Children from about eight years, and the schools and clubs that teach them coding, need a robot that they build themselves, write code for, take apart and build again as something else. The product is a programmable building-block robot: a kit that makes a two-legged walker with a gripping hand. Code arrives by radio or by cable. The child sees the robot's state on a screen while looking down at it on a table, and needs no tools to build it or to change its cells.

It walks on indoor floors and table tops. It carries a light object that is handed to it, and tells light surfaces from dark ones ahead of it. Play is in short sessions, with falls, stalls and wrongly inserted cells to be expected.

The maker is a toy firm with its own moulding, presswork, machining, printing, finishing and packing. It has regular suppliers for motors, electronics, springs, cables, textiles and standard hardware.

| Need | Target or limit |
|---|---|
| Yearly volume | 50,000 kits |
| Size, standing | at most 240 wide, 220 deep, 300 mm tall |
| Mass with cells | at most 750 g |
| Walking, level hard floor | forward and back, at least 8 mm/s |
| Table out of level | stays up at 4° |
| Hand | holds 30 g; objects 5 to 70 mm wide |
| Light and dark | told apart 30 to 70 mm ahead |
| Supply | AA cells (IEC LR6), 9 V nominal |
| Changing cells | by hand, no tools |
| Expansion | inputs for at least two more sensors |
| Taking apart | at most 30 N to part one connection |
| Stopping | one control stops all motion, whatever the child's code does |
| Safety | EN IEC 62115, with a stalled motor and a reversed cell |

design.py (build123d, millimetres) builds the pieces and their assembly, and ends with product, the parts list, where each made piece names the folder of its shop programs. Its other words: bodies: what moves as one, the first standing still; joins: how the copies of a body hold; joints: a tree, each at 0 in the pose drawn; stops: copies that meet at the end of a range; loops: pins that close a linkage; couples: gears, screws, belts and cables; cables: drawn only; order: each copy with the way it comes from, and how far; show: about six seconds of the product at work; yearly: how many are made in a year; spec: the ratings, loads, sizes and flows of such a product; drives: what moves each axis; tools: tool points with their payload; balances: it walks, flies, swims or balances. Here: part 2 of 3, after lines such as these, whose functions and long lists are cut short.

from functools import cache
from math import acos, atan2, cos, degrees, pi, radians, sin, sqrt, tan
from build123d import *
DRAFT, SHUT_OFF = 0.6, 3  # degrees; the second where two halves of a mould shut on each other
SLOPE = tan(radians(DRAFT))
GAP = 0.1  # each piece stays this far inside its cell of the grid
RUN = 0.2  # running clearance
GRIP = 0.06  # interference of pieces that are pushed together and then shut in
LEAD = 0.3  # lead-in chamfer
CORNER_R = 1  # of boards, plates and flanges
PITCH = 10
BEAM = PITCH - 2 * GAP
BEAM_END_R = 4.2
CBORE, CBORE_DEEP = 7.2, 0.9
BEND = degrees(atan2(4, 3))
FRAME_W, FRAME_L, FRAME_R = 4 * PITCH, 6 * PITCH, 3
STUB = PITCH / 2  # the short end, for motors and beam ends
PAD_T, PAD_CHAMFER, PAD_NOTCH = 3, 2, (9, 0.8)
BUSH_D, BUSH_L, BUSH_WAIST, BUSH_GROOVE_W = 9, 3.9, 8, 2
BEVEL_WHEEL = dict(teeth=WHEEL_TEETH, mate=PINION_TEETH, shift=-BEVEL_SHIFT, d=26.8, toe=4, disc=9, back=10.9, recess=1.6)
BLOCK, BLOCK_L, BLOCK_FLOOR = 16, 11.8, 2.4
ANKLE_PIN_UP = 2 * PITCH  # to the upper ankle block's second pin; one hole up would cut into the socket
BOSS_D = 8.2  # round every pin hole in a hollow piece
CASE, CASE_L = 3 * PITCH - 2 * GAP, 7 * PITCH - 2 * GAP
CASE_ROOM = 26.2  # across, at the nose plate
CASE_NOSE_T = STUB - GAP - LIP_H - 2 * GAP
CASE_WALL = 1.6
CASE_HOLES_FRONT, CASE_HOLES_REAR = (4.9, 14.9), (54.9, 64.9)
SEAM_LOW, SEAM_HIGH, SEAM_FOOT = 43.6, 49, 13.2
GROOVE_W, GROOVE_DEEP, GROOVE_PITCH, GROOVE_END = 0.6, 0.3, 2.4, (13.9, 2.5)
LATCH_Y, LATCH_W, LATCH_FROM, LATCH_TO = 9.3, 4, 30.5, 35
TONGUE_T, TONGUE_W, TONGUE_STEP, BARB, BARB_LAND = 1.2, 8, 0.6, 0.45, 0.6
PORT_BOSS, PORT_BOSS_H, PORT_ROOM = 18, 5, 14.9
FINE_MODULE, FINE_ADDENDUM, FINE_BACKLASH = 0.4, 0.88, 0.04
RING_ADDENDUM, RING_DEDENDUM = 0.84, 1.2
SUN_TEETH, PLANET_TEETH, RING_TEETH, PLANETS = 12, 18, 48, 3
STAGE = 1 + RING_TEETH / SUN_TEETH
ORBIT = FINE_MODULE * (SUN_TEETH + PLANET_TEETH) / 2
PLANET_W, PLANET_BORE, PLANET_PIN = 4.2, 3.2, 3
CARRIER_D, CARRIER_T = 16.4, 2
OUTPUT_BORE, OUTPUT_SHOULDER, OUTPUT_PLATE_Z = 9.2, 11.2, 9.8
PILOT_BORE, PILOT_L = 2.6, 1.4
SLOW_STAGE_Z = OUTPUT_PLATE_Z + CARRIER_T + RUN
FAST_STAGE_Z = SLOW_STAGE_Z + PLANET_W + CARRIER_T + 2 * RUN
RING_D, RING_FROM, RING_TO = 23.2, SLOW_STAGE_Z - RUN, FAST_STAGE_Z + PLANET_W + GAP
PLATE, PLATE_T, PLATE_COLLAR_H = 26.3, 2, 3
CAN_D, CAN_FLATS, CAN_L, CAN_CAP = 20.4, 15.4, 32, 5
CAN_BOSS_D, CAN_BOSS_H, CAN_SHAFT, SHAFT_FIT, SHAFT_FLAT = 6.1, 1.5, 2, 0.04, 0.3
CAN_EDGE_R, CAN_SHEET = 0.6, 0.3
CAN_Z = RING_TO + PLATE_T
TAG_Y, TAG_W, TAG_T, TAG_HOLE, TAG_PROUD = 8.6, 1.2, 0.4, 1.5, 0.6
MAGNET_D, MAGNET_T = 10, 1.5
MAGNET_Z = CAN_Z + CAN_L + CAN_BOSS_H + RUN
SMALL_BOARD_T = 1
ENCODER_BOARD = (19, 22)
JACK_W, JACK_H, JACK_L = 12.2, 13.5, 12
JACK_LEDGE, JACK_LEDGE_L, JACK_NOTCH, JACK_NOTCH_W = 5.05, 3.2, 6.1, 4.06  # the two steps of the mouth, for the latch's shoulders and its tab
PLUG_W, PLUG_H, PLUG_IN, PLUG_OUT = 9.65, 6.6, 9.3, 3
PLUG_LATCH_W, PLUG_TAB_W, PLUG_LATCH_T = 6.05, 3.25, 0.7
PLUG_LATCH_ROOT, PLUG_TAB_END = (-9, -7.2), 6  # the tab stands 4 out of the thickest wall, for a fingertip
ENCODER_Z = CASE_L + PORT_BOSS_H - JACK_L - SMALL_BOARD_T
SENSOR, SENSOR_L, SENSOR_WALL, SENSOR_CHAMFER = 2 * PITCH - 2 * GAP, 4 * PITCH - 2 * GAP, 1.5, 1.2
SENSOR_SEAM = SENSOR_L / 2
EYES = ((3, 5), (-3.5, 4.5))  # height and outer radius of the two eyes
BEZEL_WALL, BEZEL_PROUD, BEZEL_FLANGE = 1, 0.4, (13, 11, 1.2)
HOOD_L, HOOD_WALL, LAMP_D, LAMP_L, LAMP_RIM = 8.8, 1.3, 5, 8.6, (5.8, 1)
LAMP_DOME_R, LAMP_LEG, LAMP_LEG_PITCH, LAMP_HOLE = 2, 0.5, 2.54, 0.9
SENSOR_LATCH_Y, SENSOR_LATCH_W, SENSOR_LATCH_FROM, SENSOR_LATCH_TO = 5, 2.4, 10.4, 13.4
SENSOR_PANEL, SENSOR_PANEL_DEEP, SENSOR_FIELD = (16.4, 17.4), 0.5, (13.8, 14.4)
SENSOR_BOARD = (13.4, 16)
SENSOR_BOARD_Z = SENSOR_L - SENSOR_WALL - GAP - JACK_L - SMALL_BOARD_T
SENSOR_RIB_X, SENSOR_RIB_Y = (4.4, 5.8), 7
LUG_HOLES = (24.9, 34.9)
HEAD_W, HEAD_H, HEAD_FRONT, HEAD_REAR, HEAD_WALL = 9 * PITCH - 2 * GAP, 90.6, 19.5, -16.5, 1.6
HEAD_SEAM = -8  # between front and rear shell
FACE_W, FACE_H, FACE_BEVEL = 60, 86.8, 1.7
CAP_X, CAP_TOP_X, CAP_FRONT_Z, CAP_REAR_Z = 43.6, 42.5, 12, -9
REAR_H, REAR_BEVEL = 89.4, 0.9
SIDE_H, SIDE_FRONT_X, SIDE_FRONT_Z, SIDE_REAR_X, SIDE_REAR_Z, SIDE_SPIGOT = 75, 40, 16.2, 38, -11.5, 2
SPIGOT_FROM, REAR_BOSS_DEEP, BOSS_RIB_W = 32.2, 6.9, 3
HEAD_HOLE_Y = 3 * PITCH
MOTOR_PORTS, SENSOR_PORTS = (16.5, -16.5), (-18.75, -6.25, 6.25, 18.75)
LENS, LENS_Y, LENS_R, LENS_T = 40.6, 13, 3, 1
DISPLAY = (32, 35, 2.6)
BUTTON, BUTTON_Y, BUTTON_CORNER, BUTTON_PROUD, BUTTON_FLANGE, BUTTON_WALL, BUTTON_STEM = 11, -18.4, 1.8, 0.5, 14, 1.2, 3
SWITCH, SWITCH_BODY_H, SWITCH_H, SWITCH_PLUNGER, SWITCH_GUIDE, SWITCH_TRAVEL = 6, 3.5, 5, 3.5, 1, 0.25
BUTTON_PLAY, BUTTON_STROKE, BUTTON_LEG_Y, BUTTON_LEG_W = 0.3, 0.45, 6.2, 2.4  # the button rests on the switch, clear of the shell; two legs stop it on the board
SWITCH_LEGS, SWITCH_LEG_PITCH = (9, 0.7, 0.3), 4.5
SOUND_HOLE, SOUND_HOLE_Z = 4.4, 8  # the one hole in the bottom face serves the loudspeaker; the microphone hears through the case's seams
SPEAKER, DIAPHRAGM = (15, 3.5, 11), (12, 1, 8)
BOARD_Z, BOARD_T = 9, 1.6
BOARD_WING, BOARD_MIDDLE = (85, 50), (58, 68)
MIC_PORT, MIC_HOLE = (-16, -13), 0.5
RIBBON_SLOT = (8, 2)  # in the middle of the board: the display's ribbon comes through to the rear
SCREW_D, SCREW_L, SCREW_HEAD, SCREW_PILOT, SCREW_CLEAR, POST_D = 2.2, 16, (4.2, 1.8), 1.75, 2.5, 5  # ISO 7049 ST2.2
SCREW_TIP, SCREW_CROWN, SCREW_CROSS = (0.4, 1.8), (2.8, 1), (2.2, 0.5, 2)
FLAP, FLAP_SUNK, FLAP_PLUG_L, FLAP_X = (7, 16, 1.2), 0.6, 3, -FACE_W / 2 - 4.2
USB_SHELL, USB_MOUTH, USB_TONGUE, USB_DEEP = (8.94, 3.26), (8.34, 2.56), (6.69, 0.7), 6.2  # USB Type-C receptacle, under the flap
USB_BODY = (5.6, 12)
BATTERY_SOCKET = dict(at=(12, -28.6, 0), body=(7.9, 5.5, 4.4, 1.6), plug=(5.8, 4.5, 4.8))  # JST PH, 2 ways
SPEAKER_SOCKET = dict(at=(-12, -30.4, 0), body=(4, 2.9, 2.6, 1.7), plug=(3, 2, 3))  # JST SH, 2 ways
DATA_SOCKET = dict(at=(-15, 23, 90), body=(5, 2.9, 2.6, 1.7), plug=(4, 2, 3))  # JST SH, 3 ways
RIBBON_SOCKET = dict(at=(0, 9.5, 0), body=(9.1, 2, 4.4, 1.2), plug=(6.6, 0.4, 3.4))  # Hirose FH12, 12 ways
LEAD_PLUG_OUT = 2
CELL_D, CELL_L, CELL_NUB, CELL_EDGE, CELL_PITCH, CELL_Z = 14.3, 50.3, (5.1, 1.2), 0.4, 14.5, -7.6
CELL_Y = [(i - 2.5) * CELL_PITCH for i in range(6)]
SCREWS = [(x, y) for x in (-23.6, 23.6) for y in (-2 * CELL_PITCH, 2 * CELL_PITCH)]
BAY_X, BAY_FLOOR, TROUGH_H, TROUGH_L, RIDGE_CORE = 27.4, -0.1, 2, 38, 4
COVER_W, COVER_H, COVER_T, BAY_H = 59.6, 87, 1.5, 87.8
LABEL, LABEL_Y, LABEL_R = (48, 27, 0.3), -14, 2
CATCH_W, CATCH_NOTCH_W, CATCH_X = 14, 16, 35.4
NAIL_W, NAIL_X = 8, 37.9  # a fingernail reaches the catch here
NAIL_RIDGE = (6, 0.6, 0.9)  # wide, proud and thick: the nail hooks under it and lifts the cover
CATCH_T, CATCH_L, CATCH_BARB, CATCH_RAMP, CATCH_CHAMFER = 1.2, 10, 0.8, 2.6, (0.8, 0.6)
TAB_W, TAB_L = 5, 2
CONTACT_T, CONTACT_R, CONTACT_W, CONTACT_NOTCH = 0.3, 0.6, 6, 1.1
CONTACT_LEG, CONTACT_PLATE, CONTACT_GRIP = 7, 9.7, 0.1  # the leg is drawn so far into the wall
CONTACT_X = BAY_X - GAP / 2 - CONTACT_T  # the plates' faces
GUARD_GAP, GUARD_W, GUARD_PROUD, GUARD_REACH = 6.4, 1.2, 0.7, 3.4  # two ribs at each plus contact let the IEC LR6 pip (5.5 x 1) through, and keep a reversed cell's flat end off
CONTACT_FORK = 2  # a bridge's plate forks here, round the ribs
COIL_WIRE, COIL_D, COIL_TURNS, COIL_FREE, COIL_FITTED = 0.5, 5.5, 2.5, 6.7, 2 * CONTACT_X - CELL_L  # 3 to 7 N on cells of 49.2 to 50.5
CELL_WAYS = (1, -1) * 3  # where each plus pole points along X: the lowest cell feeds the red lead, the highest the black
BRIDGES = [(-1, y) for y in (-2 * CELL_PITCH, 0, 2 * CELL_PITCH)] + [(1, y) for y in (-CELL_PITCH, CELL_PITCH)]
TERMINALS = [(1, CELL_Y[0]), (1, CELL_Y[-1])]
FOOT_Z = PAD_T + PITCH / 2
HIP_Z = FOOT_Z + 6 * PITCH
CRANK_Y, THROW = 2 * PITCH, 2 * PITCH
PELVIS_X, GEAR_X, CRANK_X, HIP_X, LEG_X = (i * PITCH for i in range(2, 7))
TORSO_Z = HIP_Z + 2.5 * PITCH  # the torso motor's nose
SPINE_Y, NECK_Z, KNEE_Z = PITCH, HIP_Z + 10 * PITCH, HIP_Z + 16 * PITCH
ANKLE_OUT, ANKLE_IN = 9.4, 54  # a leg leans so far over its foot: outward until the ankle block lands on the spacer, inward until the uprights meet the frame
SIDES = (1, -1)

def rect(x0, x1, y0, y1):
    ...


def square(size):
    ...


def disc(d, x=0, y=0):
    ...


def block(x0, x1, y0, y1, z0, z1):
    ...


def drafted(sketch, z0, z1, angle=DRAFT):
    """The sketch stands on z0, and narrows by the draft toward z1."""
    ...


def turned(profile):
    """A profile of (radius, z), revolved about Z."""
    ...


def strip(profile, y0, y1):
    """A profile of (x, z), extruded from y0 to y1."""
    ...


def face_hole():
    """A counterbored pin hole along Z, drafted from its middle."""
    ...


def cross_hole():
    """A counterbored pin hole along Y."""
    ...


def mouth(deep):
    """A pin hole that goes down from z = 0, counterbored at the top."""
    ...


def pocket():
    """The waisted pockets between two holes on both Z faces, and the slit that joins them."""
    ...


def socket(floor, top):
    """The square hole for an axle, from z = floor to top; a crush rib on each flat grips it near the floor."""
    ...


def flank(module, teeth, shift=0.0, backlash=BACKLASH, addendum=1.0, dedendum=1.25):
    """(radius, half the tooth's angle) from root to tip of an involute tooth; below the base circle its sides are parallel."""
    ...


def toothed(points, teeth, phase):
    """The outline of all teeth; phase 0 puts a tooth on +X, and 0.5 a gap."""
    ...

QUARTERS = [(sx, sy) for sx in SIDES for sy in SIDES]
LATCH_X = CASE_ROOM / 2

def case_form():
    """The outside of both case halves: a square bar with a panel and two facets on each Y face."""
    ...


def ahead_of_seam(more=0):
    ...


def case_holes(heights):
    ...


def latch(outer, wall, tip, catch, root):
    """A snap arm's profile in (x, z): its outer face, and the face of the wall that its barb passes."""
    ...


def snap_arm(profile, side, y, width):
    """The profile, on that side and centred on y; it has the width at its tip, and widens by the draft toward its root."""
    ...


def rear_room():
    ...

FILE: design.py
def make_motor_rear():
    wall = CASE_ROOM / 2 + SLOPE * (LATCH_TO - CASE_NOSE_T)
    with BuildPart() as case:
        add(case_form())
        add(ahead_of_seam(GAP), mode=Mode.SUBTRACT)
        add(drafted(square(PORT_BOSS), CASE_L, CASE_L + PORT_BOSS_H))
        add(rear_room(), mode=Mode.SUBTRACT)
        for sx, sy in QUARTERS:
            arm = latch(LATCH_X, wall, LATCH_FROM + LEAD, LATCH_TO, SEAM_LOW + GAP)
            arm[-1:] = [(LATCH_X + TONGUE_STEP, SEAM_LOW + GAP), (LATCH_X + TONGUE_STEP, CASE_HOLES_REAR[0] - BOSS_D / 2), (LATCH_X - TONGUE_T - GAP, CASE_HOLES_REAR[0] - BOSS_D / 2)]
            add(snap_arm(arm, sx, sy * LATCH_Y, LATCH_W))
        for sy in SIDES:  # tongues that hold the motor plate down
            add(drafted(rect(-TONGUE_W / 2, TONGUE_W / 2, sy * (LATCH_X - TONGUE_T - TONGUE_STEP), sy * CASE), CASE_L - CASE_WALL, CAN_Z + GAP)
                & strip([(-PITCH, 0), (PITCH, 0), (PITCH, CASE_L), (-PITCH, CASE_L)], -LATCH_X, LATCH_X))
            add(drafted(rect(-TONGUE_W / 2, TONGUE_W / 2, sy * (LATCH_X - TONGUE_STEP), sy * (LATCH_X + 1)), CASE_L - CASE_WALL, SEAM_HIGH + GAP))
        with Locations(*case_holes(CASE_HOLES_REAR)):
            add(mouth(STUB - GAP), mode=Mode.SUBTRACT)
        with Locations((0, 0, CASE_L + PORT_BOSS_H)):
            Box(JACK_W + RUN, JACK_H + RUN, 2 * CASE_WALL, mode=Mode.SUBTRACT)
        with Locations((0, 0, (SEAM_LOW + CASE_L) / 2)), GridLocations(CASE, GROOVE_PITCH, 2, 4):
            Box(2 * GROOVE_DEEP, GROOVE_W, CASE_L - SEAM_LOW, mode=Mode.SUBTRACT)
    return case.part


def fine_teeth(teeth, phase):
    return toothed(flank(FINE_MODULE, teeth, 0, FINE_BACKLASH, FINE_ADDENDUM), teeth, phase)


def make_planet():
    with BuildPart() as planet:
        extrude(fine_teeth(PLANET_TEETH, 0), amount=PLANET_W)
        Cylinder(PLANET_BORE / 2, 2 * PLANET_W, mode=Mode.SUBTRACT)
    return planet.part


def make_motor_pinion():
    with BuildPart() as pinion:
        extrude(fine_teeth(SUN_TEETH, 0.5), amount=PLANET_W)
        with BuildSketch():  # keyed by the shaft's flat
            Circle((CAN_SHAFT - GRIP) / 2)
            add(rect(CAN_SHAFT / 2 - SHAFT_FLAT - GRIP / 2, CAN_SHAFT, -CAN_SHAFT, CAN_SHAFT), mode=Mode.SUBTRACT)
        extrude(amount=PLANET_W, mode=Mode.SUBTRACT)
    return pinion.part


def make_ring_gear():
    """Both stages run in it; its square flange keys it in the case."""
    with BuildPart() as ring:
        add(drafted(disc(RING_D), RING_TO - PLATE_T, RING_FROM))
        with BuildSketch(Plane.XY.offset(RING_TO)):
            RectangleRounded(PLATE, PLATE, CORNER_R)
        extrude(amount=-PLATE_T)
        extrude(toothed(flank(FINE_MODULE, RING_TEETH, 0, -FINE_BACKLASH, RING_DEDENDUM, RING_ADDENDUM), RING_TEETH, 0), amount=RING_TO, mode=Mode.SUBTRACT)
    return ring.part


def carrier(z):
    """A plate on z with the three pins of a stage."""
    with BuildPart() as plate:
        with BuildSketch(Plane.XY.offset(z)):
            Circle(CARRIER_D / 2)
        extrude(amount=CARRIER_T)
        with PolarLocations(ORBIT, PLANETS):
            add(turned([(0, z + CARRIER_T), (PLANET_PIN / 2, z + CARRIER_T), (PLANET_PIN / 2, z + CARRIER_T + PLANET_W - GAP),
                        (PLANET_PIN / 2 - LEAD, z + CARRIER_T + PLANET_W + RUN), (0, z + CARRIER_T + PLANET_W + RUN)]))
    return plate.part


def make_output_carrier():
    journal, shoulder = (OUTPUT_BORE - RUN) / 2, CASE_NOSE_T + GAP
    with BuildPart() as output:
        add(turned([(0, GAP), (journal - LEAD, GAP), (journal, GAP + LEAD), (journal, shoulder), (OUTPUT_SHOULDER / 2 - GAP, shoulder), (OUTPUT_SHOULDER / 2, OUTPUT_PLATE_Z), (0, OUTPUT_PLATE_Z)]))
        add(carrier(OUTPUT_PLATE_Z))
        add(socket(PITCH, 0), mode=Mode.SUBTRACT)
        Cylinder(PILOT_BORE / 2, 2 * SLOW_STAGE_Z, mode=Mode.SUBTRACT)
    return output.part


def make_sun_carrier():
    """The first stage's carrier, with the second stage's sun; a pilot runs in the output carrier, and the motor's shaft in it."""
    plate = SLOW_STAGE_Z + PLANET_W + RUN
    with BuildPart() as middle:
        add(carrier(plate))
        extrude(fine_teeth(SUN_TEETH, 0.5).moved(Pos(0, 0, SLOW_STAGE_Z)), amount=plate - SLOW_STAGE_Z)
        with Locations((0, 0, SLOW_STAGE_Z)):
            Cylinder((PILOT_BORE - RUN) / 2, 2 * PILOT_L)
        with Locations((0, 0, plate + CARRIER_T)):
            Cylinder((CAN_SHAFT + RUN) / 2, 2 * CARRIER_T, mode=Mode.SUBTRACT)
    return middle.part


def can_section(more=0):
    with BuildSketch() as section:
        Circle((CAN_D + more) / 2)
        Rectangle(CAN_FLATS + more, 2 * CAN_D, mode=Mode.INTERSECT)
    return section.sketch


def make_motor_plate():
    """Shuts the reducer; its collar grips the can by the flats."""
    with BuildPart() as plate:
        with BuildSketch():
            RectangleRounded(PLATE, PLATE, CORNER_R)
        extrude(amount=PLATE_T)
        extrude(can_section(2 * TONGUE_T).moved(Pos(0, 0, PLATE_T)), amount=PLATE_COLLAR_H)
        extrude(can_section(-GRIP).moved(Pos(0, 0, PLATE_T)), amount=PLATE_COLLAR_H, mode=Mode.SUBTRACT)
        Cylinder((CAN_BOSS_D + GAP) / 2, 2 * PLATE_T, mode=Mode.SUBTRACT)
    return plate.part


def make_can_motor():
    """Its front on z = 0."""
    with BuildPart() as can:
        extrude(can_section(), amount=CAN_L - CAN_CAP)
        fillet(can.edges().group_by(Axis.Z)[0], CAN_EDGE_R)
        extrude(can_section(-2 * CAN_SHEET).moved(Pos(0, 0, CAN_L - CAN_CAP)), amount=CAN_CAP)
        with Locations((0, 0, CAN_L / 2)):
            Cylinder(CAN_BOSS_D / 2, CAN_L + 2 * CAN_BOSS_H)
            Cylinder((CAN_SHAFT + SHAFT_FIT) / 2, 2 * CAN_L, mode=Mode.SUBTRACT)
        for side in SIDES:
            add(block(-TAG_W / 2, TAG_W / 2, side * TAG_Y - TAG_T / 2, side * TAG_Y + TAG_T / 2, CAN_L, ENCODER_Z + SMALL_BOARD_T + TAG_PROUD - CAN_Z))
    return can.part


def make_motor_shaft():
    front, rear = FAST_STAGE_Z - PILOT_L - CAN_Z, MAGNET_Z + MAGNET_T - CAN_Z
    with BuildPart() as shaft:
        with Locations((0, 0, (front + rear) / 2)):
            Cylinder(CAN_SHAFT / 2, rear - front)
        chamfer(shaft.edges().filter_by(GeomType.CIRCLE), CAN_SHAFT / 10)
        add(block(CAN_SHAFT / 2 - SHAFT_FLAT, CAN_SHAFT, -CAN_SHAFT, CAN_SHAFT, front, -PLATE_T), mode=Mode.SUBTRACT)
    return shaft.part


def make_encoder_magnet():
    with BuildPart() as magnet:
        with BuildSketch():
            Circle(MAGNET_D / 2)
            Circle((CAN_SHAFT - SHAFT_FIT) / 2, mode=Mode.SUBTRACT)
        extrude(amount=MAGNET_T)
    return magnet.part


def make_encoder_board():
    with BuildPart() as board:
        with BuildSketch():
            RectangleRounded(*ENCODER_BOARD, CORNER_R)
            with GridLocations(0, 2 * TAG_Y, 1, 2):
                Circle(TAG_HOLE / 2, mode=Mode.SUBTRACT)
        extrude(amount=SMALL_BOARD_T)
    return board.part


def port_outline(more=0):
    """The mouth of a 6P6C jack, with its two steps toward +Y; a wall in front of it has more room, for the latch's barb too."""
    steps = ((PLUG_LATCH_W + RUN, JACK_LEDGE + (BARB if more else 0)), (JACK_NOTCH_W, JACK_NOTCH))
    with BuildSketch() as outline:
        with Locations((0, -GAP)):
            Rectangle(PLUG_W + RUN + more, PLUG_H + RUN + more)
        for width, height in steps:
            with Locations((0, height / 2)):
                Rectangle(width + more, height + more)
    return outline.sketch


def make_jack():
    with BuildPart() as jack:
        add(block(-JACK_W / 2, JACK_W / 2, -JACK_H / 2, JACK_H / 2, -JACK_L, 0))
        extrude(port_outline(), amount=-PLUG_IN - GAP, mode=Mode.SUBTRACT)
        add(block(-(PLUG_LATCH_W + RUN) / 2, (PLUG_LATCH_W + RUN) / 2, 0, JACK_LEDGE + BARB + RUN, -PLUG_IN - GAP, -JACK_LEDGE_L), mode=Mode.SUBTRACT)
    return jack.part


def make_plug():
    back, catch, shoulder, tab = PLUG_H / 2 - GAP, JACK_LEDGE + BARB, -JACK_LEDGE_L - GAP, JACK_NOTCH - GAP
    root = [(back, PLUG_LATCH_ROOT[1]), (back, PLUG_LATCH_ROOT[0])]
    with BuildPart() as plug:
        add(block(-PLUG_W / 2, PLUG_W / 2, back - PLUG_H, back, -PLUG_IN, PLUG_OUT))
        for width, tail in ((PLUG_LATCH_W, []), (PLUG_TAB_W, [(tab, PLUG_TAB_END), (tab - PLUG_LATCH_T, PLUG_TAB_END)])):
            with BuildSketch(Plane.YZ):
                Polygon(*root, (catch, shoulder), *tail, (catch - PLUG_LATCH_T, shoulder), align=None)
            extrude(amount=width / 2, both=True)
    return plug.part


# ---------------------------------------------------------------- greyscale sensor; Y is up

SENSOR_ROOM = SENSOR - 2 * SENSOR_WALL


def eyes(less=0):
    with BuildSketch() as outline:
        for y, r in EYES:
            with Locations((0, y)):
                Circle(r - less)
    return outline.sketch


def sensor_form():
    with BuildPart() as form:
        add(block(-SENSOR / 2, SENSOR / 2, -SENSOR / 2, SENSOR / 2, 0, SENSOR_L))
        chamfer(form.edges().filter_by(Axis.Z), SENSOR_CHAMFER)
        chamfer(form.edges().group_by(Axis.Z)[0] + form.edges().group_by(Axis.Z)[-1], SENSOR_CHAMFER / 2)
        with Locations((0, SENSOR / 2, SENSOR_L / 2)):
            Box(2 * GROOVE_W, 2 * GROOVE_DEEP, SENSOR_L, mode=Mode.SUBTRACT)
    return form.part


def sensor_room(floor):
    with BuildPart() as room:
        add(drafted(square(SENSOR_ROOM + RUN), SENSOR_SEAM, floor))
        for sx, sy in QUARTERS:  # ribs that hold the board's edges between the two halves
            add(drafted(rect(sx * SENSOR_RIB_X[0], sx * SENSOR, sy * SENSOR_RIB_Y, sy * SENSOR), floor,
                        SENSOR_SEAM if floor < SENSOR_SEAM else SENSOR_BOARD_Z + SMALL_BOARD_T), mode=Mode.SUBTRACT)
    return room.part


def make_sensor_front():
    with BuildPart() as case:
        add(sensor_form())
        split(bisect_by=Plane.XY.offset(SENSOR_SEAM), keep=Keep.BOTTOM)
        add(sensor_room(SENSOR_WALL), mode=Mode.SUBTRACT)
        extrude(eyes(), amount=SENSOR_WALL, mode=Mode.SUBTRACT)
        for sx, sy in QUARTERS:
            add(block(sx * SENSOR_RIB_X[0], sx * SENSOR_RIB_X[1], sy * (SENSOR_RIB_Y + RUN), sy * (SENSOR_ROOM / 2 - GAP), SENSOR_SEAM, SENSOR_BOARD_Z - GAP))
            add(block(sx * SENSOR_RIB_Y, sx * SENSOR, sy * (SENSOR_LATCH_Y - SENSOR_LATCH_W / 2 - RUN), sy * (SENSOR_LATCH_Y + SENSOR_LATCH_W / 2 + RUN),
                      SENSOR_LATCH_FROM, SENSOR_LATCH_TO + GAP), mode=Mode.SUBTRACT)
    return case.part


def make_sensor_rear():
    """With the lug that pins it between two beams."""
    floor, outer = SENSOR_L - SENSOR_WALL, SENSOR_ROOM / 2 - RUN
    with BuildPart() as case:
        add(sensor_form())
        split(bisect_by=Plane.XY.offset(SENSOR_SEAM), keep=Keep.TOP)
        add(block(-BEAM / 2, BEAM / 2, -SENSOR / 2 - PITCH, -SENSOR / 2, LUG_HOLES[0] - BEAM / 2, SENSOR_L))
        fillet(case.edges().filter_by(Axis.X).group_by(Axis.Y)[0], BEAM_END_R)
        add(sensor_room(floor), mode=Mode.SUBTRACT)
        with Locations(*[(0, -1.5 * PITCH, z) for z in LUG_HOLES]):
            add(cross_hole(), rotation=(0, 0, 90), mode=Mode.SUBTRACT)
        with Locations((0, -1.5 * PITCH, sum(LUG_HOLES) / 2)):
            add(pocket(), rotation=(0, 90, 0), mode=Mode.SUBTRACT)
        for sx, sy in QUARTERS:
            arm = latch(outer, SENSOR_ROOM / 2, SENSOR_LATCH_FROM + LEAD, SENSOR_LATCH_TO, SENSOR_SEAM)
            arm[-1:] = [(outer + TONGUE_STEP, SENSOR_SEAM), (outer + TONGUE_STEP, floor), (outer - TONGUE_T - RUN, floor)]
            add(snap_arm(arm, sx, sy * SENSOR_LATCH_Y, SENSOR_LATCH_W))
        for side in SIDES:  # a sunk panel with a raised field
            with BuildSketch(Plane.YZ.offset(side * SENSOR / 2)), Locations((0, SENSOR_SEAM + SENSOR_PANEL[1] / 2)):
                Rectangle(*SENSOR_PANEL)
                with Locations((0, (SENSOR_FIELD[1] - SENSOR_PANEL[1]) / 2)):
                    RectangleRounded(*SENSOR_FIELD, CORNER_R, mode=Mode.SUBTRACT)
            extrude(amount=SENSOR_PANEL_DEEP, both=True, mode=Mode.SUBTRACT)
        extrude(port_outline(2 * RUN).moved(Pos(0, 0, floor)), amount=SENSOR_WALL, mode=Mode.SUBTRACT)
    return case.part


def make_sensor_bezel():
    with BuildPart() as bezel:
        extrude(eyes(-GRIP / 2).moved(Pos(0, 0, -BEZEL_PROUD)), amount=BEZEL_PROUD + SENSOR_WALL)
        with BuildSketch(Plane.XY.offset(SENSOR_WALL)):
            RectangleRounded(*BEZEL_FLANGE[:2], CORNER_R)
        extrude(amount=BEZEL_FLANGE[2])
        extrude(eyes(BEZEL_WALL), amount=HOOD_L, both=True, mode=Mode.SUBTRACT)
        seat = SENSOR_WALL + BEZEL_FLANGE[2]
        for y, r in EYES:  # lead-in for the hood
            with Locations((0, y, 0)):
                add(turned([(0, seat - LEAD), (r - BEZEL_WALL, seat - LEAD), (r - BEZEL_WALL + LEAD, seat), (0, seat)]), mode=Mode.SUBTRACT)
    return bezel.part


def make_sensor_hood():
    """Keeps the lamp's light from the phototransistor."""
    seat = SENSOR_WALL + BEZEL_FLANGE[2]
    with BuildPart() as hood:
        extrude(eyes(BEZEL_WALL - GRIP / 2), amount=seat)
        with BuildSketch(Plane.XY.offset(seat)):
            RectangleRounded(*BEZEL_FLANGE[:2], CORNER_R)
        extrude(amount=BEZEL_FLANGE[2])
        for y, r in EYES:
            add(drafted(disc(LAMP_D + 2 * HOOD_WALL, 0, y), seat, HOOD_L - LAMP_RIM[1]))
        for y, r in EYES:
            with Locations((0, y, 0)):
                add(turned([(0, 0), (r - 2 * BEZEL_WALL + GAP, 0), ((LAMP_D + GAP) / 2, 1), ((LAMP_D + RUN + GAP) / 2, HOOD_L), (0, HOOD_L)]), mode=Mode.SUBTRACT)
    return hood.part


def make_lamp():
    """A 5 mm package with its legs, the dome toward -Z."""
    tip, legs = HOOD_L - LAMP_L, SENSOR_BOARD_Z + SMALL_BOARD_T
    with BuildPart() as lamp:
        add(turned([(0, tip), (LAMP_D / 2, tip), (LAMP_D / 2, HOOD_L - LAMP_RIM[1]), (LAMP_RIM[0] / 2, HOOD_L - LAMP_RIM[1]), (LAMP_RIM[0] / 2, HOOD_L), (0, HOOD_L)]))
        fillet(lamp.edges().group_by(Axis.Z)[0].filter_by(GeomType.CIRCLE), LAMP_DOME_R)
        with Locations((0, 0, (HOOD_L + legs) / 2)), GridLocations(LAMP_LEG_PITCH, 0, 2, 1):
            Box(LAMP_LEG, LAMP_LEG, legs - HOOD_L)
    return lamp.part


def make_sensor_board():
    with BuildPart() as board:
        with BuildSketch():
            RectangleRounded(*SENSOR_BOARD, CORNER_R)
            with Locations(*[(side * LAMP_LEG_PITCH / 2, y) for y, _ in EYES for side in SIDES]):
                Circle(LAMP_HOLE / 2, mode=Mode.SUBTRACT)
        extrude(amount=SMALL_BOARD_T)
    return board.part


# ---------------------------------------------------------------- controller

BOARD_TOP = BOARD_Z + BOARD_T
JACK_X, JACK_Z = HEAD_W / 2 - HEAD_WALL - GAP, BOARD_Z - JACK_H / 2
COVER_Z = HEAD_REAR + COVER_T
WALL_TOP = COVER_Z + GAP  # of the battery bay


def facets(*triples):
    """The plane through each three points, facing outward, in all four quarters."""
    planes = {}
    for triple in triples:
        for sx, sy in QUARTERS:
            a, b, c = (Vector(sx * x, sy * y, z) for x, y, z in triple)
            normal = (b - a).cross(c - a).normalized()
            normal *= 1 if normal.dot(a) > 0 else -1
            planes[tuple(round(v, 6) + 0 for v in normal)] = Plane(a, z_dir=normal)
    return list(planes.values())


def faceted(planes, inset):
    with BuildPart() as body:
        Box(2 * HEAD_H, 2 * HEAD_H, 2 * HEAD_H)
        for plane in planes:
            split(bisect_by=plane.offset(-inset), keep=Keep.BOTTOM)
    return body.part


def across_x(a, b):
    return (0, *a), (0, *b), (1, *a)


def across_y(a, b):
    return (a[0], 0, a[1]), (b[0], 0, b[1]), (a[0], 1, a[1])


@cache
def head_form(inset=0):
    """Front and rear shell as one faceted body; with an inset, the room inside."""
    top, edge = HEAD_H / 2, SIDE_H / 2
    front, rear = (HEAD_FRONT - HEAD_SEAM) * SLOPE, (HEAD_SEAM - HEAD_REAR) * SLOPE
    return faceted(facets(
        across_x((0, HEAD_FRONT), (1, HEAD_FRONT)), across_x((0, HEAD_REAR), (1, HEAD_REAR)),
        across_x((top, HEAD_SEAM), (top - front, HEAD_FRONT)), across_x((top, HEAD_SEAM), (top - rear, HEAD_REAR)),
        across_x((FACE_H / 2, HEAD_FRONT), (top - front, HEAD_FRONT - FACE_BEVEL)), across_x((REAR_H / 2, HEAD_REAR), (top - rear, HEAD_REAR + REAR_BEVEL)),
        ((CAP_X, edge, HEAD_SEAM), (CAP_TOP_X, top, HEAD_SEAM), (CAP_X - front, edge, HEAD_FRONT)),
        ((CAP_X, edge, HEAD_SEAM), (CAP_TOP_X, top, HEAD_SEAM), (CAP_X - rear, edge, HEAD_REAR)),
        ((FACE_W / 2, FACE_H / 2, HEAD_FRONT), (SIDE_FRONT_X, edge, HEAD_FRONT), (CAP_TOP_X, top, CAP_FRONT_Z)),
        ((FACE_W / 2, REAR_H / 2, HEAD_REAR), (SIDE_REAR_X, edge, HEAD_REAR), (CAP_TOP_X, top, CAP_REAR_Z)),
        across_y((SIDE_FRONT_X, HEAD_FRONT), (HEAD_W / 2, SIDE_FRONT_Z)), across_y((SIDE_REAR_X, HEAD_REAR), (HEAD_W / 2, SIDE_REAR_Z))), inset)


def side_windows(end):
    """What the two sides take out of a shell, from the seam to its end."""
    lean = abs(end - HEAD_SEAM) * SLOPE
    return [drafted(rect(side * (FACE_W / 2 - lean), side * HEAD_W, -SIDE_H / 2 - GAP - lean, SIDE_H / 2 + GAP + lean), HEAD_SEAM, end) for side in SIDES]


def button_outline(size):
    with BuildSketch() as outline, Locations((0, BUTTON_Y)):
        Rectangle(size, size)
        chamfer(outline.vertices(), BUTTON_CORNER)
        fillet(outline.vertices(), CORNER_R)
    return outline.sketch


def make_front_shell():
    inner = HEAD_FRONT - HEAD_WALL
    with BuildPart() as shell:
        add(head_form())
        split(bisect_by=Plane.XY.offset(HEAD_SEAM), keep=Keep.TOP)
        add(head_form(HEAD_WALL), mode=Mode.SUBTRACT)
        add(side_windows(HEAD_FRONT), mode=Mode.SUBTRACT)
        with BuildSketch(Plane.XY.offset(inner)), Locations((0, LENS_Y)):
            RectangleRounded(LENS + 2 * HEAD_WALL, LENS + 2 * HEAD_WALL, LENS_R + HEAD_WALL)
        extrude(amount=-LENS_T)
        with BuildSketch(Plane.XY.offset(HEAD_FRONT)), Locations((0, LENS_Y)):
            RectangleRounded(LENS + RUN, LENS + RUN, LENS_R + GAP)
        extrude(amount=-LENS_T, mode=Mode.SUBTRACT)
        with Locations((0, LENS_Y, inner)):
            Box(DISPLAY[0] + 2 * RUN, DISPLAY[1] + 2 * RUN, 2 * HEAD_WALL, mode=Mode.SUBTRACT)
        extrude(button_outline(BUTTON + 3 * RUN).moved(Pos(0, 0, inner)), amount=HEAD_WALL, mode=Mode.SUBTRACT)
        for x, y in SCREWS:
            add(drafted(disc(POST_D, x, y), inner, BOARD_TOP))
        with Locations(*[(x, y, (BOARD_TOP + inner - LENS_T) / 2) for x, y in SCREWS]):
            Cylinder(SCREW_PILOT / 2, inner - LENS_T - BOARD_TOP, mode=Mode.SUBTRACT)
        with Locations((0, -HEAD_H / 2, SOUND_HOLE_Z)):
            Cylinder(SOUND_HOLE / 2, 4 * HEAD_WALL, rotation=(90, 0, 0), mode=Mode.SUBTRACT)
    return shell.part


def pole_guards():
    face = CONTACT_X - GUARD_PROUD
    return [drafted(rect(way * face, way * (BAY_X + HEAD_WALL / 2), y + side * GUARD_GAP / 2, y + side * (GUARD_GAP / 2 + GUARD_W)), BAY_FLOOR, CELL_Z - GUARD_REACH)
            for y, way in zip(CELL_Y, CELL_WAYS) for side in SIDES]


def bay_room():
    with BuildPart() as room:
        add(drafted(rect(-BAY_X, BAY_X, -BAY_H / 2, BAY_H / 2), COVER_Z, BAY_FLOOR))
        add(pole_guards(), mode=Mode.SUBTRACT)
        add(block(-FACE_W / 2, FACE_W / 2, -BAY_H / 2, BAY_H / 2, HEAD_REAR, WALL_TOP))
    return room.part


def bay_notches():
    """In the edge of the bay's walls, for the contacts and for the cover's tabs."""
    with BuildPart() as cutter:
        for spots, width in ((BRIDGES, CELL_PITCH + CONTACT_W), (TERMINALS, CONTACT_W)):
            with Locations(*[(side * BAY_X, y, WALL_TOP) for side, y in spots]):
                Box(3 * HEAD_WALL, width + 2 * RUN, 2 * CONTACT_NOTCH)
        with Locations(*[(-BAY_X, side * CELL_PITCH, WALL_TOP) for side in SIDES]):
            Box(3 * HEAD_WALL, TAB_W + 2 * RUN, 2 * (CATCH_T + 2 * RUN))
    return cutter.part


def ridge_cores():
    """The ridges between the troughs are cored out from behind."""
    floor = BAY_FLOOR + HEAD_WALL
    return [drafted(Face.make_rect(TROUGH_L - 2 * HEAD_WALL, RIDGE_CORE).moved(Pos(0, y - CELL_PITCH / 2)), floor, floor - TROUGH_H) for y in CELL_Y[1:]]


def make_rear_shell():
    outer, floor = BAY_X + HEAD_WALL, BAY_FLOOR + HEAD_WALL
    with BuildPart() as shell:
        add(head_form())
        split(bisect_by=Plane.XY.offset(HEAD_SEAM), keep=Keep.BOTTOM)
        add(head_form(HEAD_WALL), mode=Mode.SUBTRACT)
        add(side_windows(HEAD_REAR), mode=Mode.SUBTRACT)
        tub = drafted(rect(-outer, outer, -HEAD_H, HEAD_H), WALL_TOP, floor)
        add(tub & head_form(HEAD_WALL + RUN))
        add(tub & head_form(HEAD_WALL / 2) & block(-HEAD_W, HEAD_W, -HEAD_H, HEAD_H, HEAD_REAR, HEAD_SEAM))
        add(bay_room(), mode=Mode.SUBTRACT)
        with BuildSketch(Plane.YZ, mode=Mode.ADD):  # a trough for each cell
            with Locations((0, BAY_FLOOR - TROUGH_H / 2)):
                Rectangle(5 * CELL_PITCH, TROUGH_H)
            with Locations(*[(y, CELL_Z) for y in CELL_Y]):
                Circle(BAY_FLOOR - CELL_Z + GAP / 2, mode=Mode.SUBTRACT)
        extrude(amount=TROUGH_L / 2, both=True)
        for x, y in SCREWS:
            add(drafted(disc(POST_D, x, y), floor, BOARD_Z))
            add(drafted(disc(SCREW_CLEAR + RUN, x, y), BAY_FLOOR, BOARD_Z), mode=Mode.SUBTRACT)
        add(ridge_cores(), mode=Mode.SUBTRACT)
        add(bay_notches(), mode=Mode.SUBTRACT)
    return shell.part


@cache
def side_form(inset=0):
    lean, end = SLOPE * (SIDE_FRONT_X - FACE_W / 2), SIDE_H / 2 + 3 * GAP
    return faceted(facets(
        across_y((FACE_W / 2, HEAD_FRONT), (SIDE_FRONT_X, HEAD_FRONT - lean)), across_y((FACE_W / 2, HEAD_REAR), (SIDE_FRONT_X, HEAD_REAR + lean)),
        across_y((SIDE_FRONT_X, HEAD_FRONT), (HEAD_W / 2, SIDE_FRONT_Z)), across_y((SIDE_REAR_X, HEAD_REAR), (HEAD_W / 2, SIDE_REAR_Z)),
        across_y((HEAD_W / 2, 0), (HEAD_W / 2, 1)), ((0, end, 0), (HEAD_W / 2, end - HEAD_W / 2 * SLOPE, 0), (0, end, 1))), inset)


def port_place(side, y):
    """A jack's mouth, with its latch toward the rear."""
    return Plane((side * JACK_X, y, JACK_Z), x_dir=(0, -side, 0), z_dir=(side, 0, 0)).location


def socket_place(sizes):
    x, y, angle = sizes["at"]
    return Pos(x, y, BOARD_Z) * Rot(0, 180, 0) * Rot(0, 0, angle)


def head_holes(side):
    return [Pos(side * HEAD_W / 2, sy * HEAD_HOLE_Y, z) * Rot(0, 90 * side, 0) for sy in SIDES for z in (-PITCH, 0, PITCH)]


def head_side(side, ports):
    """Open toward the middle; a spigot at each end is trapped between the two shells."""
    inner, deep = FACE_W / 2 + RUN, BEAM - CBORE_DEEP
    with BuildPart() as piece:
        add(side_form() & block(side * inner, side * HEAD_W, -HEAD_H, HEAD_H, -HEAD_H, HEAD_H))
        for sy in SIDES:
            add(head_form(HEAD_WALL + RUN) & block(side * SPIGOT_FROM, side * HEAD_W, sy * (SIDE_H / 2 - 1), sy * (SIDE_H / 2 + SIDE_SPIGOT), -HEAD_H, HEAD_H))
        with Locations(*head_holes(side)[::3]):  # the rear holes stand out of the bevel
            add(drafted(disc(BEAM), -REAR_BOSS_DEEP, 0))
        add(side_form(HEAD_WALL), mode=Mode.SUBTRACT)
        with Locations(*head_holes(side)):
            add(drafted(disc(BOSS_D + RUN), -1, -deep))
        for sy in SIDES:
            add(block(side * (HEAD_W / 2 - deep), side * SIDE_FRONT_X, sy * HEAD_HOLE_Y - BOSS_RIB_W / 2, sy * HEAD_HOLE_Y + BOSS_RIB_W / 2, HEAD_REAR + HEAD_WALL - GAP, -PITCH))
        with Locations(*[place * Pos(0, 0, -BEAM / 2) for place in head_holes(side)]):
            add(face_hole(), mode=Mode.SUBTRACT)
        for y in ports:
            extrude(port_outline(2 * RUN).moved(port_place(side, y)), amount=HEAD_WALL + GAP, mode=Mode.SUBTRACT)
    return piece.part


def make_motor_side():
    with BuildPart() as side:
        add(head_side(1, MOTOR_PORTS))
        for x, width in ((CATCH_X, CATCH_NOTCH_W), (NAIL_X, NAIL_W)):
            add(block(FACE_W / 2, x, -width / 2, width / 2, HEAD_REAR, HEAD_REAR + 2 * HEAD_WALL), mode=Mode.SUBTRACT)
    return side.part


def usb_section(size, more=0):
    with BuildSketch() as section:
        SlotOverall(size[0] + more, size[1] + more, rotation=90)
    return section.sketch


def make_sensor_side():
    with BuildPart() as side:
        add(head_side(-1, SENSOR_PORTS))
        add(block(-FACE_W / 2, FLAP_X - FLAP[0] / 2 - GAP, -FLAP[1] / 2 - GAP, FLAP[1] / 2 + GAP, HEAD_REAR, HEAD_REAR + FLAP_SUNK), mode=Mode.SUBTRACT)
        extrude(usb_section(USB_SHELL, -GRIP).moved(Pos(FLAP_X, 0, HEAD_REAR)), amount=2 * HEAD_WALL, mode=Mode.SUBTRACT)
    return side.part


def make_service_cap():
    """A soft dust cap beside the battery cover; its plug sticks in the USB socket, round the tongue."""
    with BuildPart() as cap:
        with BuildSketch():
            RectangleRounded(*FLAP[:2], CORNER_R / 2)
        extrude(amount=-FLAP[2])
        extrude(usb_section(USB_MOUTH, GAP), amount=FLAP_PLUG_L)
        chamfer(cap.edges().group_by(Axis.Z)[-1], RUN)
        extrude(usb_section(USB_TONGUE, LEAD), amount=FLAP_PLUG_L, mode=Mode.SUBTRACT)
    return cap.part


def make_usb_socket():
    """Its mouth on z = 0. Its shoulder lies on the side's wall, and the jacks behind it take the plug's push."""
    shoulder, back = HEAD_WALL - FLAP_SUNK, BOARD_Z - JACK_H - GAP - HEAD_REAR - FLAP_SUNK
    with BuildPart() as socket:
        extrude(usb_section(USB_SHELL), amount=shoulder)
        with Locations((0, 0, (shoulder + back) / 2)):
            Box(*USB_BODY, back - shoulder)
        extrude(usb_section(USB_MOUTH), amount=USB_DEEP, mode=Mode.SUBTRACT)
        extrude(usb_section(USB_TONGUE).moved(Pos(0, 0, shoulder)), amount=USB_DEEP - shoulder)
    return socket.part


def catch_width():
    return drafted(rect(0, HEAD_W, -CATCH_W / 2, CATCH_W / 2), HEAD_REAR, HEAD_REAR + CATCH_L, SHUT_OFF)

def make_battery_cover():
    """Two tabs hook under one side, and a sprung catch snaps under the other."""
    edge, bottom, under, lean = COVER_W / 2, HEAD_REAR + CATCH_L, HEAD_REAR + HEAD_WALL + GAP, CATCH_L * SLOPE
    first, second, (across, down) = BAY_X + HEAD_WALL + 2 * RUN, CATCH_X - RUN, CATCH_CHAMFER
    with BuildPart() as cover:
        add(block(-edge, edge, -COVER_H / 2, COVER_H / 2, HEAD_REAR, COVER_Z))
        with BuildSketch(Plane.XY.offset(HEAD_REAR)), Locations((0, LABEL_Y)):
            RectangleRounded(*LABEL[:2], LABEL_R)
        extrude(amount=LABEL[2], mode=Mode.SUBTRACT)
        add(strip([(first, HEAD_REAR), (first + CATCH_T, HEAD_REAR), (first + CATCH_T + 2 * lean, bottom - CATCH_T), (second - CATCH_T - 2 * lean, bottom - CATCH_T),
                   (second - CATCH_T, HEAD_REAR), (second, HEAD_REAR), (second, under), (CATCH_X + CATCH_BARB, under), (CATCH_X + CATCH_BARB, under + BARB_LAND), (second, under + CATCH_RAMP),
                   (second - 2 * lean, bottom - down), (second - across, bottom), (first + across, bottom), (first + 2 * lean, bottom - down)], -CATCH_W, CATCH_W) & catch_width())
        add(block(second, second + NAIL_RIDGE[1], -NAIL_RIDGE[0] / 2, NAIL_RIDGE[0] / 2, HEAD_REAR, HEAD_REAR + NAIL_RIDGE[2]))
        for side in SIDES:
            add(strip([(1 - BAY_X, COVER_Z), (-edge, COVER_Z), (-edge, under), (-edge - TAB_L, under), (-edge - TAB_L, under + CATCH_T), (-BAY_X, under + CATCH_T)],
                      side * CELL_PITCH - TAB_W / 2, side * CELL_PITCH + TAB_W / 2))
    return cover.part


BUTTON_FLANGE_Z = HEAD_FRONT - HEAD_WALL - BUTTON_PLAY - BUTTON_WALL


def button_room():
    return extrude(button_outline(BUTTON - 2 * BUTTON_WALL).moved(Pos(0, 0, BUTTON_FLANGE_Z)), amount=HEAD_FRONT + BUTTON_PROUD - BUTTON_WALL - RUN - BUTTON_FLANGE_Z, mode=Mode.PRIVATE)


def make_button():
    with BuildPart() as button:
        extrude(button_outline(BUTTON).moved(Pos(0, 0, BUTTON_FLANGE_Z)), amount=HEAD_FRONT + BUTTON_PROUD - BUTTON_FLANGE_Z)
        chamfer(button.edges().group_by(Axis.Z)[-1], BUTTON_PROUD)
        extrude(button_outline(BUTTON_FLANGE).moved(Pos(0, 0, BUTTON_FLANGE_Z)), amount=BUTTON_WALL)
        add(button_room(), mode=Mode.SUBTRACT)
        add(drafted(disc(BUTTON_STEM, 0, BUTTON_Y), HEAD_FRONT, BOARD_TOP + SWITCH_H))
        for side in SIDES:
            add(drafted(Face.make_rect(BUTTON_LEG_W, BUTTON_WALL).moved(Pos(0, BUTTON_Y + side * BUTTON_LEG_Y)), BUTTON_FLANGE_Z, BOARD_TOP + BUTTON_STROKE))
    return button.part


def make_main_board():
    with BuildPart() as board:
        with BuildSketch() as outline:
            Rectangle(*BOARD_WING)
            Rectangle(*BOARD_MIDDLE)
            fillet(outline.vertices(), CORNER_R)
            with Locations(*SCREWS):
                Circle(SCREW_CLEAR / 2, mode=Mode.SUBTRACT)
            with Locations(MIC_PORT):
                Circle(MIC_HOLE / 2, mode=Mode.SUBTRACT)
            SlotOverall(*RIBBON_SLOT, mode=Mode.SUBTRACT)
        extrude(amount=BOARD_T)
    return board.part


def lead_plug(body, plug, less=0, **_):
    """As it lies in its socket, whose mouth faces -Y; keys and contacts are left out."""
    (_, height, front, _), (width, thick, inside) = body, plug
    return block((less - width) / 2, (width - less) / 2, -front - LEAD_PLUG_OUT, inside - front, (height - thick) / 2, (height + thick) / 2)


def lead_socket(body, plug, **_):
    width, height, front, back = body
    with BuildPart() as socket:
        add(block(-width / 2, width / 2, -front, back, 0, height))
        add(lead_plug(body, plug, GRIP), mode=Mode.SUBTRACT)
    return socket.part


def make_battery_socket():
    return lead_socket(**BATTERY_SOCKET)


def make_battery_plug():
    return lead_plug(**BATTERY_SOCKET)


def make_speaker_socket():
    return lead_socket(**SPEAKER_SOCKET)


def make_speaker_plug():
    return lead_plug(**SPEAKER_SOCKET)


def make_data_socket():
    return lead_socket(**DATA_SOCKET)


def make_data_plug():
    return lead_plug(**DATA_SOCKET)


def make_ribbon_socket():
    return lead_socket(**RIBBON_SOCKET)


def contact_path():
    """The middle of the strip, in (x, z) from the top inner edge of the bay's wall: the leg outside, over the wall, then the plate."""
    outside, over, inside = CONTACT_GRIP - HEAD_WALL - CONTACT_T / 2, -CONTACT_R - CONTACT_T / 2, BAY_X - CONTACT_X - CONTACT_T / 2
    return [(outside, CONTACT_LEG), (outside, over), (inside, over), (inside, CONTACT_PLATE)]


def contact(cells):
    """Clips over the bay's wall; its plate meets a plus pole, or carries the spring for a minus pole, or both."""
    with BuildPart() as clip:
        with BuildSketch(Plane.XZ):
            with BuildLine():
                FilletPolyline(*contact_path(), radius=CONTACT_R + CONTACT_T / 2)
            trace(line_width=CONTACT_T)
        extrude(amount=(CONTACT_W + (cells - 1) * CELL_PITCH) / 2, both=True)
        if cells > 1:
            add(block(-HEAD_WALL / 2, HEAD_WALL, (CONTACT_W - CELL_PITCH) / 2, (CELL_PITCH - CONTACT_W) / 2, CONTACT_FORK, CONTACT_PLATE), mode=Mode.SUBTRACT)
    return clip.part


def make_cell_spring():
    with BuildPart() as coil:
        with BuildSketch():
            Circle(COIL_D / 2)
            Circle(COIL_D / 2 - COIL_WIRE, mode=Mode.SUBTRACT)
        extrude(amount=COIL_FITTED)
    return coil.part


def make_bridge_contact():
    return contact(2)


def make_end_contact():
    return contact(1)


def make_cell():
    with BuildPart() as cell:
        Cylinder(CELL_D / 2, CELL_L - CELL_NUB[1], align=(Align.CENTER, Align.CENTER, Align.MIN))
        chamfer(cell.edges().filter_by(GeomType.CIRCLE), CELL_EDGE)
        Cylinder(CELL_NUB[0] / 2, CELL_L, align=(Align.CENTER, Align.CENTER, Align.MIN))
    return cell.part


def make_case_screw():
    with BuildPart() as screw:
        add(turned([(0, -SCREW_L), (SCREW_TIP[0] / 2, -SCREW_L), (SCREW_D / 2, SCREW_TIP[1] - SCREW_L), (SCREW_D / 2, 0), (SCREW_HEAD[0] / 2, 0),
                    (SCREW_HEAD[0] / 2, SCREW_CROWN[1]), (SCREW_CROWN[0] / 2, SCREW_HEAD[1]), (0, SCREW_HEAD[1])]))
        with Locations((0, 0, SCREW_HEAD[1])), PolarLocations(0, 2, 0, 180):
            Box(*SCREW_CROSS, mode=Mode.SUBTRACT)
    return screw.part


def make_lens():
    with BuildPart() as lens:
        with BuildSketch():
            RectangleRounded(LENS, LENS, LENS_R)
        extrude(amount=LENS_T)
    return lens.part


def make_display():
    with BuildPart() as display:
        Box(*DISPLAY, align=(Align.CENTER, Align.CENTER, Align.MAX))
    return display.part


def make_speaker():
    """Its diaphragm faces -Y."""
    with BuildPart() as speaker:
        Box(*SPEAKER, align=(Align.CENTER, Align.MIN, Align.CENTER))
        fillet(speaker.edges().filter_by(Axis.Y), CORNER_R)
        Box(*DIAPHRAGM, mode=Mode.SUBTRACT)
    return speaker.part


def make_switch_body():
    with BuildPart() as body:
        Box(SWITCH, SWITCH, SWITCH_BODY_H, align=(Align.CENTER, Align.CENTER, Align.MIN))
        with GridLocations(0, SWITCH_LEG_PITCH, 1, 2):
            Box(*SWITCH_LEGS, align=(Align.CENTER, Align.CENTER, Align.MIN))
        with Locations((0, 0, SWITCH_BODY_H)):
            Cylinder(SWITCH_PLUNGER / 2 + GAP / 2, 2 * (SWITCH_GUIDE + SWITCH_TRAVEL), mode=Mode.SUBTRACT)
    return body.part


def make_switch_plunger():
    with BuildPart() as plunger, Locations((0, 0, SWITCH_BODY_H - SWITCH_GUIDE)):
        Cylinder(SWITCH_PLUNGER / 2, SWITCH_H - SWITCH_BODY_H + SWITCH_GUIDE, align=(Align.CENTER, Align.CENTER, Align.MIN))
    return plunger.part


# ---------------------------------------------------------------- the build: where each copy lies, what holds it, and how it goes in

X, Y, Z = Vector(1, 0, 0), Vector(0, 1, 0), Vector(0, 0, 1)
places, bodies, joins, joints, couples, loops, stops = {}, {"frame": []}, [], [], [], [], []


def aim(origin, z_dir, x_dir=None):
    return Plane(origin, x_dir=x_dir or (Y if abs(Vector(z_dir).X) > 0.5 else X), z_dir=z_dir).location


def spot(place, *point):
    return (place * Pos(*point)).position


def heading(place, *way):
    return spot(place, *way) - place.position


def copy_of(piece, place, body="frame", **held):
    """Names the next copy of a piece; snap=[...] and the like list what it is joined to."""
    places.setdefault(piece, []).append(place)
    name = f"{piece}-{len(places[piece])}"
    bodies.setdefault(body, []).append(name)
    joins.extend([name, other, how] for how, others in held.items() for other in others)
    return name


def beam(piece, first, along, round_about, body="frame", **held):
    return copy_of(piece, aim(first, round_about, along), body, **held)


def pin(piece, at, way, *into, body="frame", slot=None):
    """Its collar lies at the point, and its longer end points that way. A pivot pin is free in both its holes, but goes with one body here."""
    return copy_of(piece, aim(at, way, slot and slot.cross(way)), body, snap=into)


def put(way, *names, travel=1.2 * PITCH):
    return {"put": list(names), "from": way, "travel": travel}


def first(*names):
    return {"put": list(names)}


def group(name, steps, way=None, travel=1.2 * PITCH):
    return [{"group": name, "steps": steps}, put(way, "@" + name, travel=travel) if way else first("@" + name)]


def hinge(name, on, moves, at, axis, **more):
    joints.append({"name": name, "type": "hinge", "on": on, "moves": moves, "at": Vector(at), "axis": axis, **more})


def mesh(follows, drive, ratio, *between):
    couples.append({"follows": follows, "drive": drive, "ratio": ratio, "between": list(between)})


def motor_unit(name, place, angle=0):
    """One of the two motors, with its output turned by the angle. Gives its steps and the copies that others join."""
    axis, output, middle, rotor = heading(place, 0, 0, 1), name + " output", name + " carrier", name + " rotor"
    spun = lambda stages, z=0: place * Pos(0, 0, z) * Rot(0, 0, angle * STAGE**stages)
    front = copy_of("Motor front", place)
    rear = copy_of("Motor rear", place, snap=[front])
    ring = copy_of("Ring gear", place)
    hub = copy_of("Output carrier", spun(0), output)
    sun = copy_of("Sun carrier", spun(1), middle)
    plate = copy_of("Motor plate", place * Pos(0, 0, RING_TO))
    can = copy_of("Motor can", place * Pos(0, 0, CAN_Z), press=[plate])
    shaft = copy_of("Motor shaft", spun(2, CAN_Z), rotor)
    pinion = copy_of("Motor pinion", spun(2, FAST_STAGE_Z), rotor, press=[shaft])
    magnet = copy_of("Encoder magnet", spun(2, MAGNET_Z), rotor, press=[shaft])
    board = copy_of("Encoder board", place * Pos(0, 0, ENCODER_Z), solder=[can])
    port = place * Pos(0, 0, CASE_L + PORT_BOSS_H)
    jack = copy_of("Upright jack", port, solder=[board])
    for body in (output, middle, rotor):
        hinge(body, "frame", body, spot(place, 0, 0, {output: CASE_NOSE_T / 2, middle: SLOW_STAGE_Z, rotor: CAN_Z}[body]), axis)
    stages = []
    for stage, (on, z, sun_body, sun_gear) in enumerate(((output, SLOW_STAGE_Z, middle, sun), (middle, FAST_STAGE_Z, rotor, pinion))):
        stages.append([])
        for k in range(PLANETS):
            body, orbit = f"{name} planet {stage * PLANETS + k + 1}", angle * STAGE**stage + 360 / PLANETS * k
            at = place * Rot(0, 0, orbit) * Pos(ORBIT, 0, z) * Rot(0, 0, -orbit * RING_TEETH / PLANET_TEETH)
            stages[-1].append(copy_of("Planet gear", at, body))
            hinge(body, on, body, spot(at, 0, 0, PLANET_W / 2), axis)
            mesh(body, on, -RING_TEETH / PLANET_TEETH, stages[-1][-1], ring)
        mesh(sun_body, on, STAGE, sun_gear, stages[-1][0])
    core = [first(can, shaft), put(-axis, plate), put(-axis, pinion), put(axis, magnet), *group(name + " encoder", [first(board), put(axis, jack)], axis)]
    deep = SEAM_HIGH + PITCH
    steps = [first(front), *(put(axis, *names, travel=deep) for names in ([hub], [ring], stages[0], [sun], stages[1])),
             *group(name + " core", core, axis, deep), put(axis, rear, travel=deep)]
    return steps, dict(front=front, rear=rear, hub=hub, by=[can, shaft], jack=jack, port=port, output=output)


def leg(side, name, y):
    """Two uprights and the beam across their tops, and a foot centred on y. The foot rolls on two pins in line, and the white blocks are its stop."""
    out, x, foot, ankle = X * side, side * LEG_X, name.replace("leg", "foot"), name.replace("leg", "ankle")
    frame = copy_of("Foot frame", Pos(x, y, FOOT_Z), foot)
    top = beam("Beam 7", (side * HIP_X, y - 2 * PITCH, HIP_Z), Y, X, name)
    steps, uprights, hip_pins = [first(frame)], [], []
    for end in (-1, 1):
        uprights.append(beam("Beam 7", (x, y + end * 2 * PITCH, FOOT_Z), Z, Y, name))
        foot_pin = pin("Pivot pin", (x, y + end * 2.5 * PITCH, FOOT_Z), Y, frame, uprights[-1], body=foot, slot=X)
        hip_pins.append(pin("Friction pin", (x - side * PITCH / 2, y + end * 2 * PITCH, HIP_Z), out, uprights[-1], top, body=name))
        steps += [{"put": [copy], "path": [Y * -end * 1.2 * PITCH, Z * 2 * PITCH]} for copy in (foot_pin, uprights[-1])]
    steps += [put(-out, *hip_pins), put(-out, top)]
    spacer = beam("Beam 2", (x + side * 3 * PITCH, y - 2 * PITCH, FOOT_Z), Y, Z, foot)
    heel, toe_steps = copy_of("Sole pad", Pos(x - PITCH, y + FRAME_L / 2, PAD_T), foot, snap=[frame]), []
    for way, reach, kind, between in ((-out, 3, "Friction pin", []), (out, 4, "Long pin", [spacer])):
        place = aim(Vector(x, y - 6 * PITCH, FOOT_Z) + way * reach * PITCH, Z * -way.X, -Y)
        toe = copy_of("Bent beam", place, foot)
        pins = [pin(kind, Vector(x, y - row * PITCH, FOOT_Z) + way * 2.5 * PITCH, way, frame, *between, toe, body=foot) for row in (1, 2)]
        pad = copy_of("Toe pad", aim(spot(place * Rot(0, 0, BEND), PITCH, 0, 0) - Z * PITCH / 2, Z, heading(place * Rot(0, 0, BEND), 1, 0, 0)), foot, snap=[toe])
        steps += [put(way, *pins), *(put(way, copy, travel=2.2 * PITCH) for copy in between)]
        toe_steps += group(toe + " with pad", [first(toe), put(-Z, pad)], way)
    seat = Vector(x + side * PITCH / 2, y - 2 * PITCH, FOOT_Z + 3 * PITCH)
    corner = seat + out * (GAP + BLOCK_L + GAP) - Z * BLOCK / 2
    upper = copy_of("Upper ankle block", aim(seat + out * GAP, out, Y * side), name)
    lower = copy_of("Ankle block", aim(corner + out * BLOCK / 2 - Z * (BLOCK_L + GAP), Z), name)
    wedge = copy_of("Ankle wedge", aim(corner, Y * -side, out), name, press=[upper, lower])
    ankle_pins = [pin("Friction pin", seat, out, uprights[0], upper, body=name), pin("Short pin", seat + Z * ANKLE_PIN_UP, -out, uprights[0], upper, body=name)]
    steps += [put(-Z, heel), put(out, *ankle_pins), *group(name + " ankle", [first(wedge), put(-out, upper), put(-Z, lower)], out)]
    hinge(ankle, name, foot, (x, y, FOOT_Z), Y * -side, range=[-ANKLE_IN, ANKLE_OUT], holds_by="load", lifted=True)
    stops.extend([{"joint": ankle, "at": ANKLE_OUT, "between": [spacer, lower]}, {"joint": ankle, "at": -ANKLE_IN, "between": [frame, uprights[0]]}])
    return group(name, steps, out) + toe_steps, top


# The torso: the leg motor between two L beams and the two beams of the spine
torso_motor_steps, torso_motor = motor_unit("leg motor", Pos(0, 0, TORSO_Z + GAP))
order = group("leg motor", torso_motor_steps)
l_beams, spines = {}, {}
for side in SIDES:
    out = X * side
    l_beams[side] = beam("L beam", (side * PELVIS_X, -PITCH, HIP_Z + PITCH), -Z, X)
    spines[side] = beam("Beam 11", (side * PELVIS_X, SPINE_Y, HIP_Z + 3 * PITCH), Z, Y)
    holes = [(-PITCH, 3, "front", l_beams), (SPINE_Y, 3, "front", spines), (SPINE_Y, 9, "rear", spines)] + [(-PITCH, 4, "front", l_beams)] * (side > 0)
    stubs = [pin("Short pin", (side * 1.5 * PITCH, y, HIP_Z + row * PITCH), out, torso_motor[half], beams[side], slot=Y) for y, row, half, beams in holes]
    order += [put(out, *stubs), put(out, l_beams[side]), put(out, spines[side])]
nose = beam("Beam 3", (-PITCH, 0, TORSO_Z - PITCH / 2), X, Z)
nose_pins = [pin("Short pin", (side * PITCH, 0, TORSO_Z), -Z, torso_motor["front"], nose, slot=X) for side in SIDES]
torso_axle = copy_of("Axle 30", Pos(0, 0, TORSO_Z - PITCH / 2), torso_motor["output"], press=[torso_motor["hub"]])
torso_bevel = copy_of("Bevel gear 12", Pos(0, 0, HIP_Z), torso_motor["output"], press=[torso_axle])
order += [put(-Z, *nose_pins), put(-Z, nose, travel=2.5 * PITCH), put(-Z, torso_axle, travel=3.5 * PITCH), put(-Z, torso_bevel)]

# The pelvis: a cross shaft drives two crankshafts, whose cranks stand half a turn apart
pelvis = {side: beam("Beam 11", (side * PELVIS_X, -5 * PITCH, HIP_Z), Y, X) for side in SIDES}
cross = copy_of("Axle 70", aim((0, 0, HIP_Z), X), "cross shaft")
cross_bush = copy_of("Half bush", aim((-BEVEL_WHEEL["back"] - GAP - BUSH_L / 2, 0, HIP_Z), X), "cross shaft", press=[cross])
cross_bevel = copy_of("Bevel gear 20", aim((0, 0, HIP_Z), -X), "cross shaft", press=[cross])
pinions = {side: copy_of("Gear 12", aim((side * GEAR_X, 0, HIP_Z), X), "cross shaft", press=[cross]) for side in SIDES}
hinge("cross shaft", "frame", "cross shaft", (PELVIS_X, 0, HIP_Z), X)
pelvis_steps = [first(pelvis[-1]), put(-X, cross, travel=6.5 * PITCH), put(X, cross_bush, travel=5.5 * PITCH), put(X, cross_bevel, travel=5.5 * PITCH)]
outer_steps, wheels, cranks = [put(X * side, pinions[side]) for side in SIDES], {}, {}
for shaft, y in (("front crankshaft", -CRANK_Y), ("rear crankshaft", CRANK_Y)):
    halves = {-1: copy_of("Axle 50", aim((-2 * PITCH, y, HIP_Z), X), shaft), 1: copy_of("Axle 40", aim((2.5 * PITCH, y, HIP_Z), X), shaft)}
    sleeve = copy_of("Axle sleeve", aim((PITCH / 2, y, HIP_Z), X, Z), shaft, press=list(halves.values()))
    pelvis_steps += [put(-X, halves[-1], travel=3.5 * PITCH), put(X, sleeve), put(X, halves[1])]
    for side in SIDES:
        wheels[shaft, side] = copy_of("Gear 20", aim((side * GEAR_X, y, HIP_Z), X), shaft, press=[halves[side]])
        cranks[shaft, side] = beam("Crank", (side * CRANK_X, y, HIP_Z), Y * -side, X * -side, shaft, press=[halves[side]])  # its gate faces the gear's recess
        outer_steps += [put(X * side, wheels[shaft, side], travel=2.2 * PITCH)]
hinge("stride", "frame", "front crankshaft", (PELVIS_X, -CRANK_Y, HIP_Z), X)
hinge("rear crankshaft", "frame", "rear crankshaft", (PELVIS_X, CRANK_Y, HIP_Z), X)
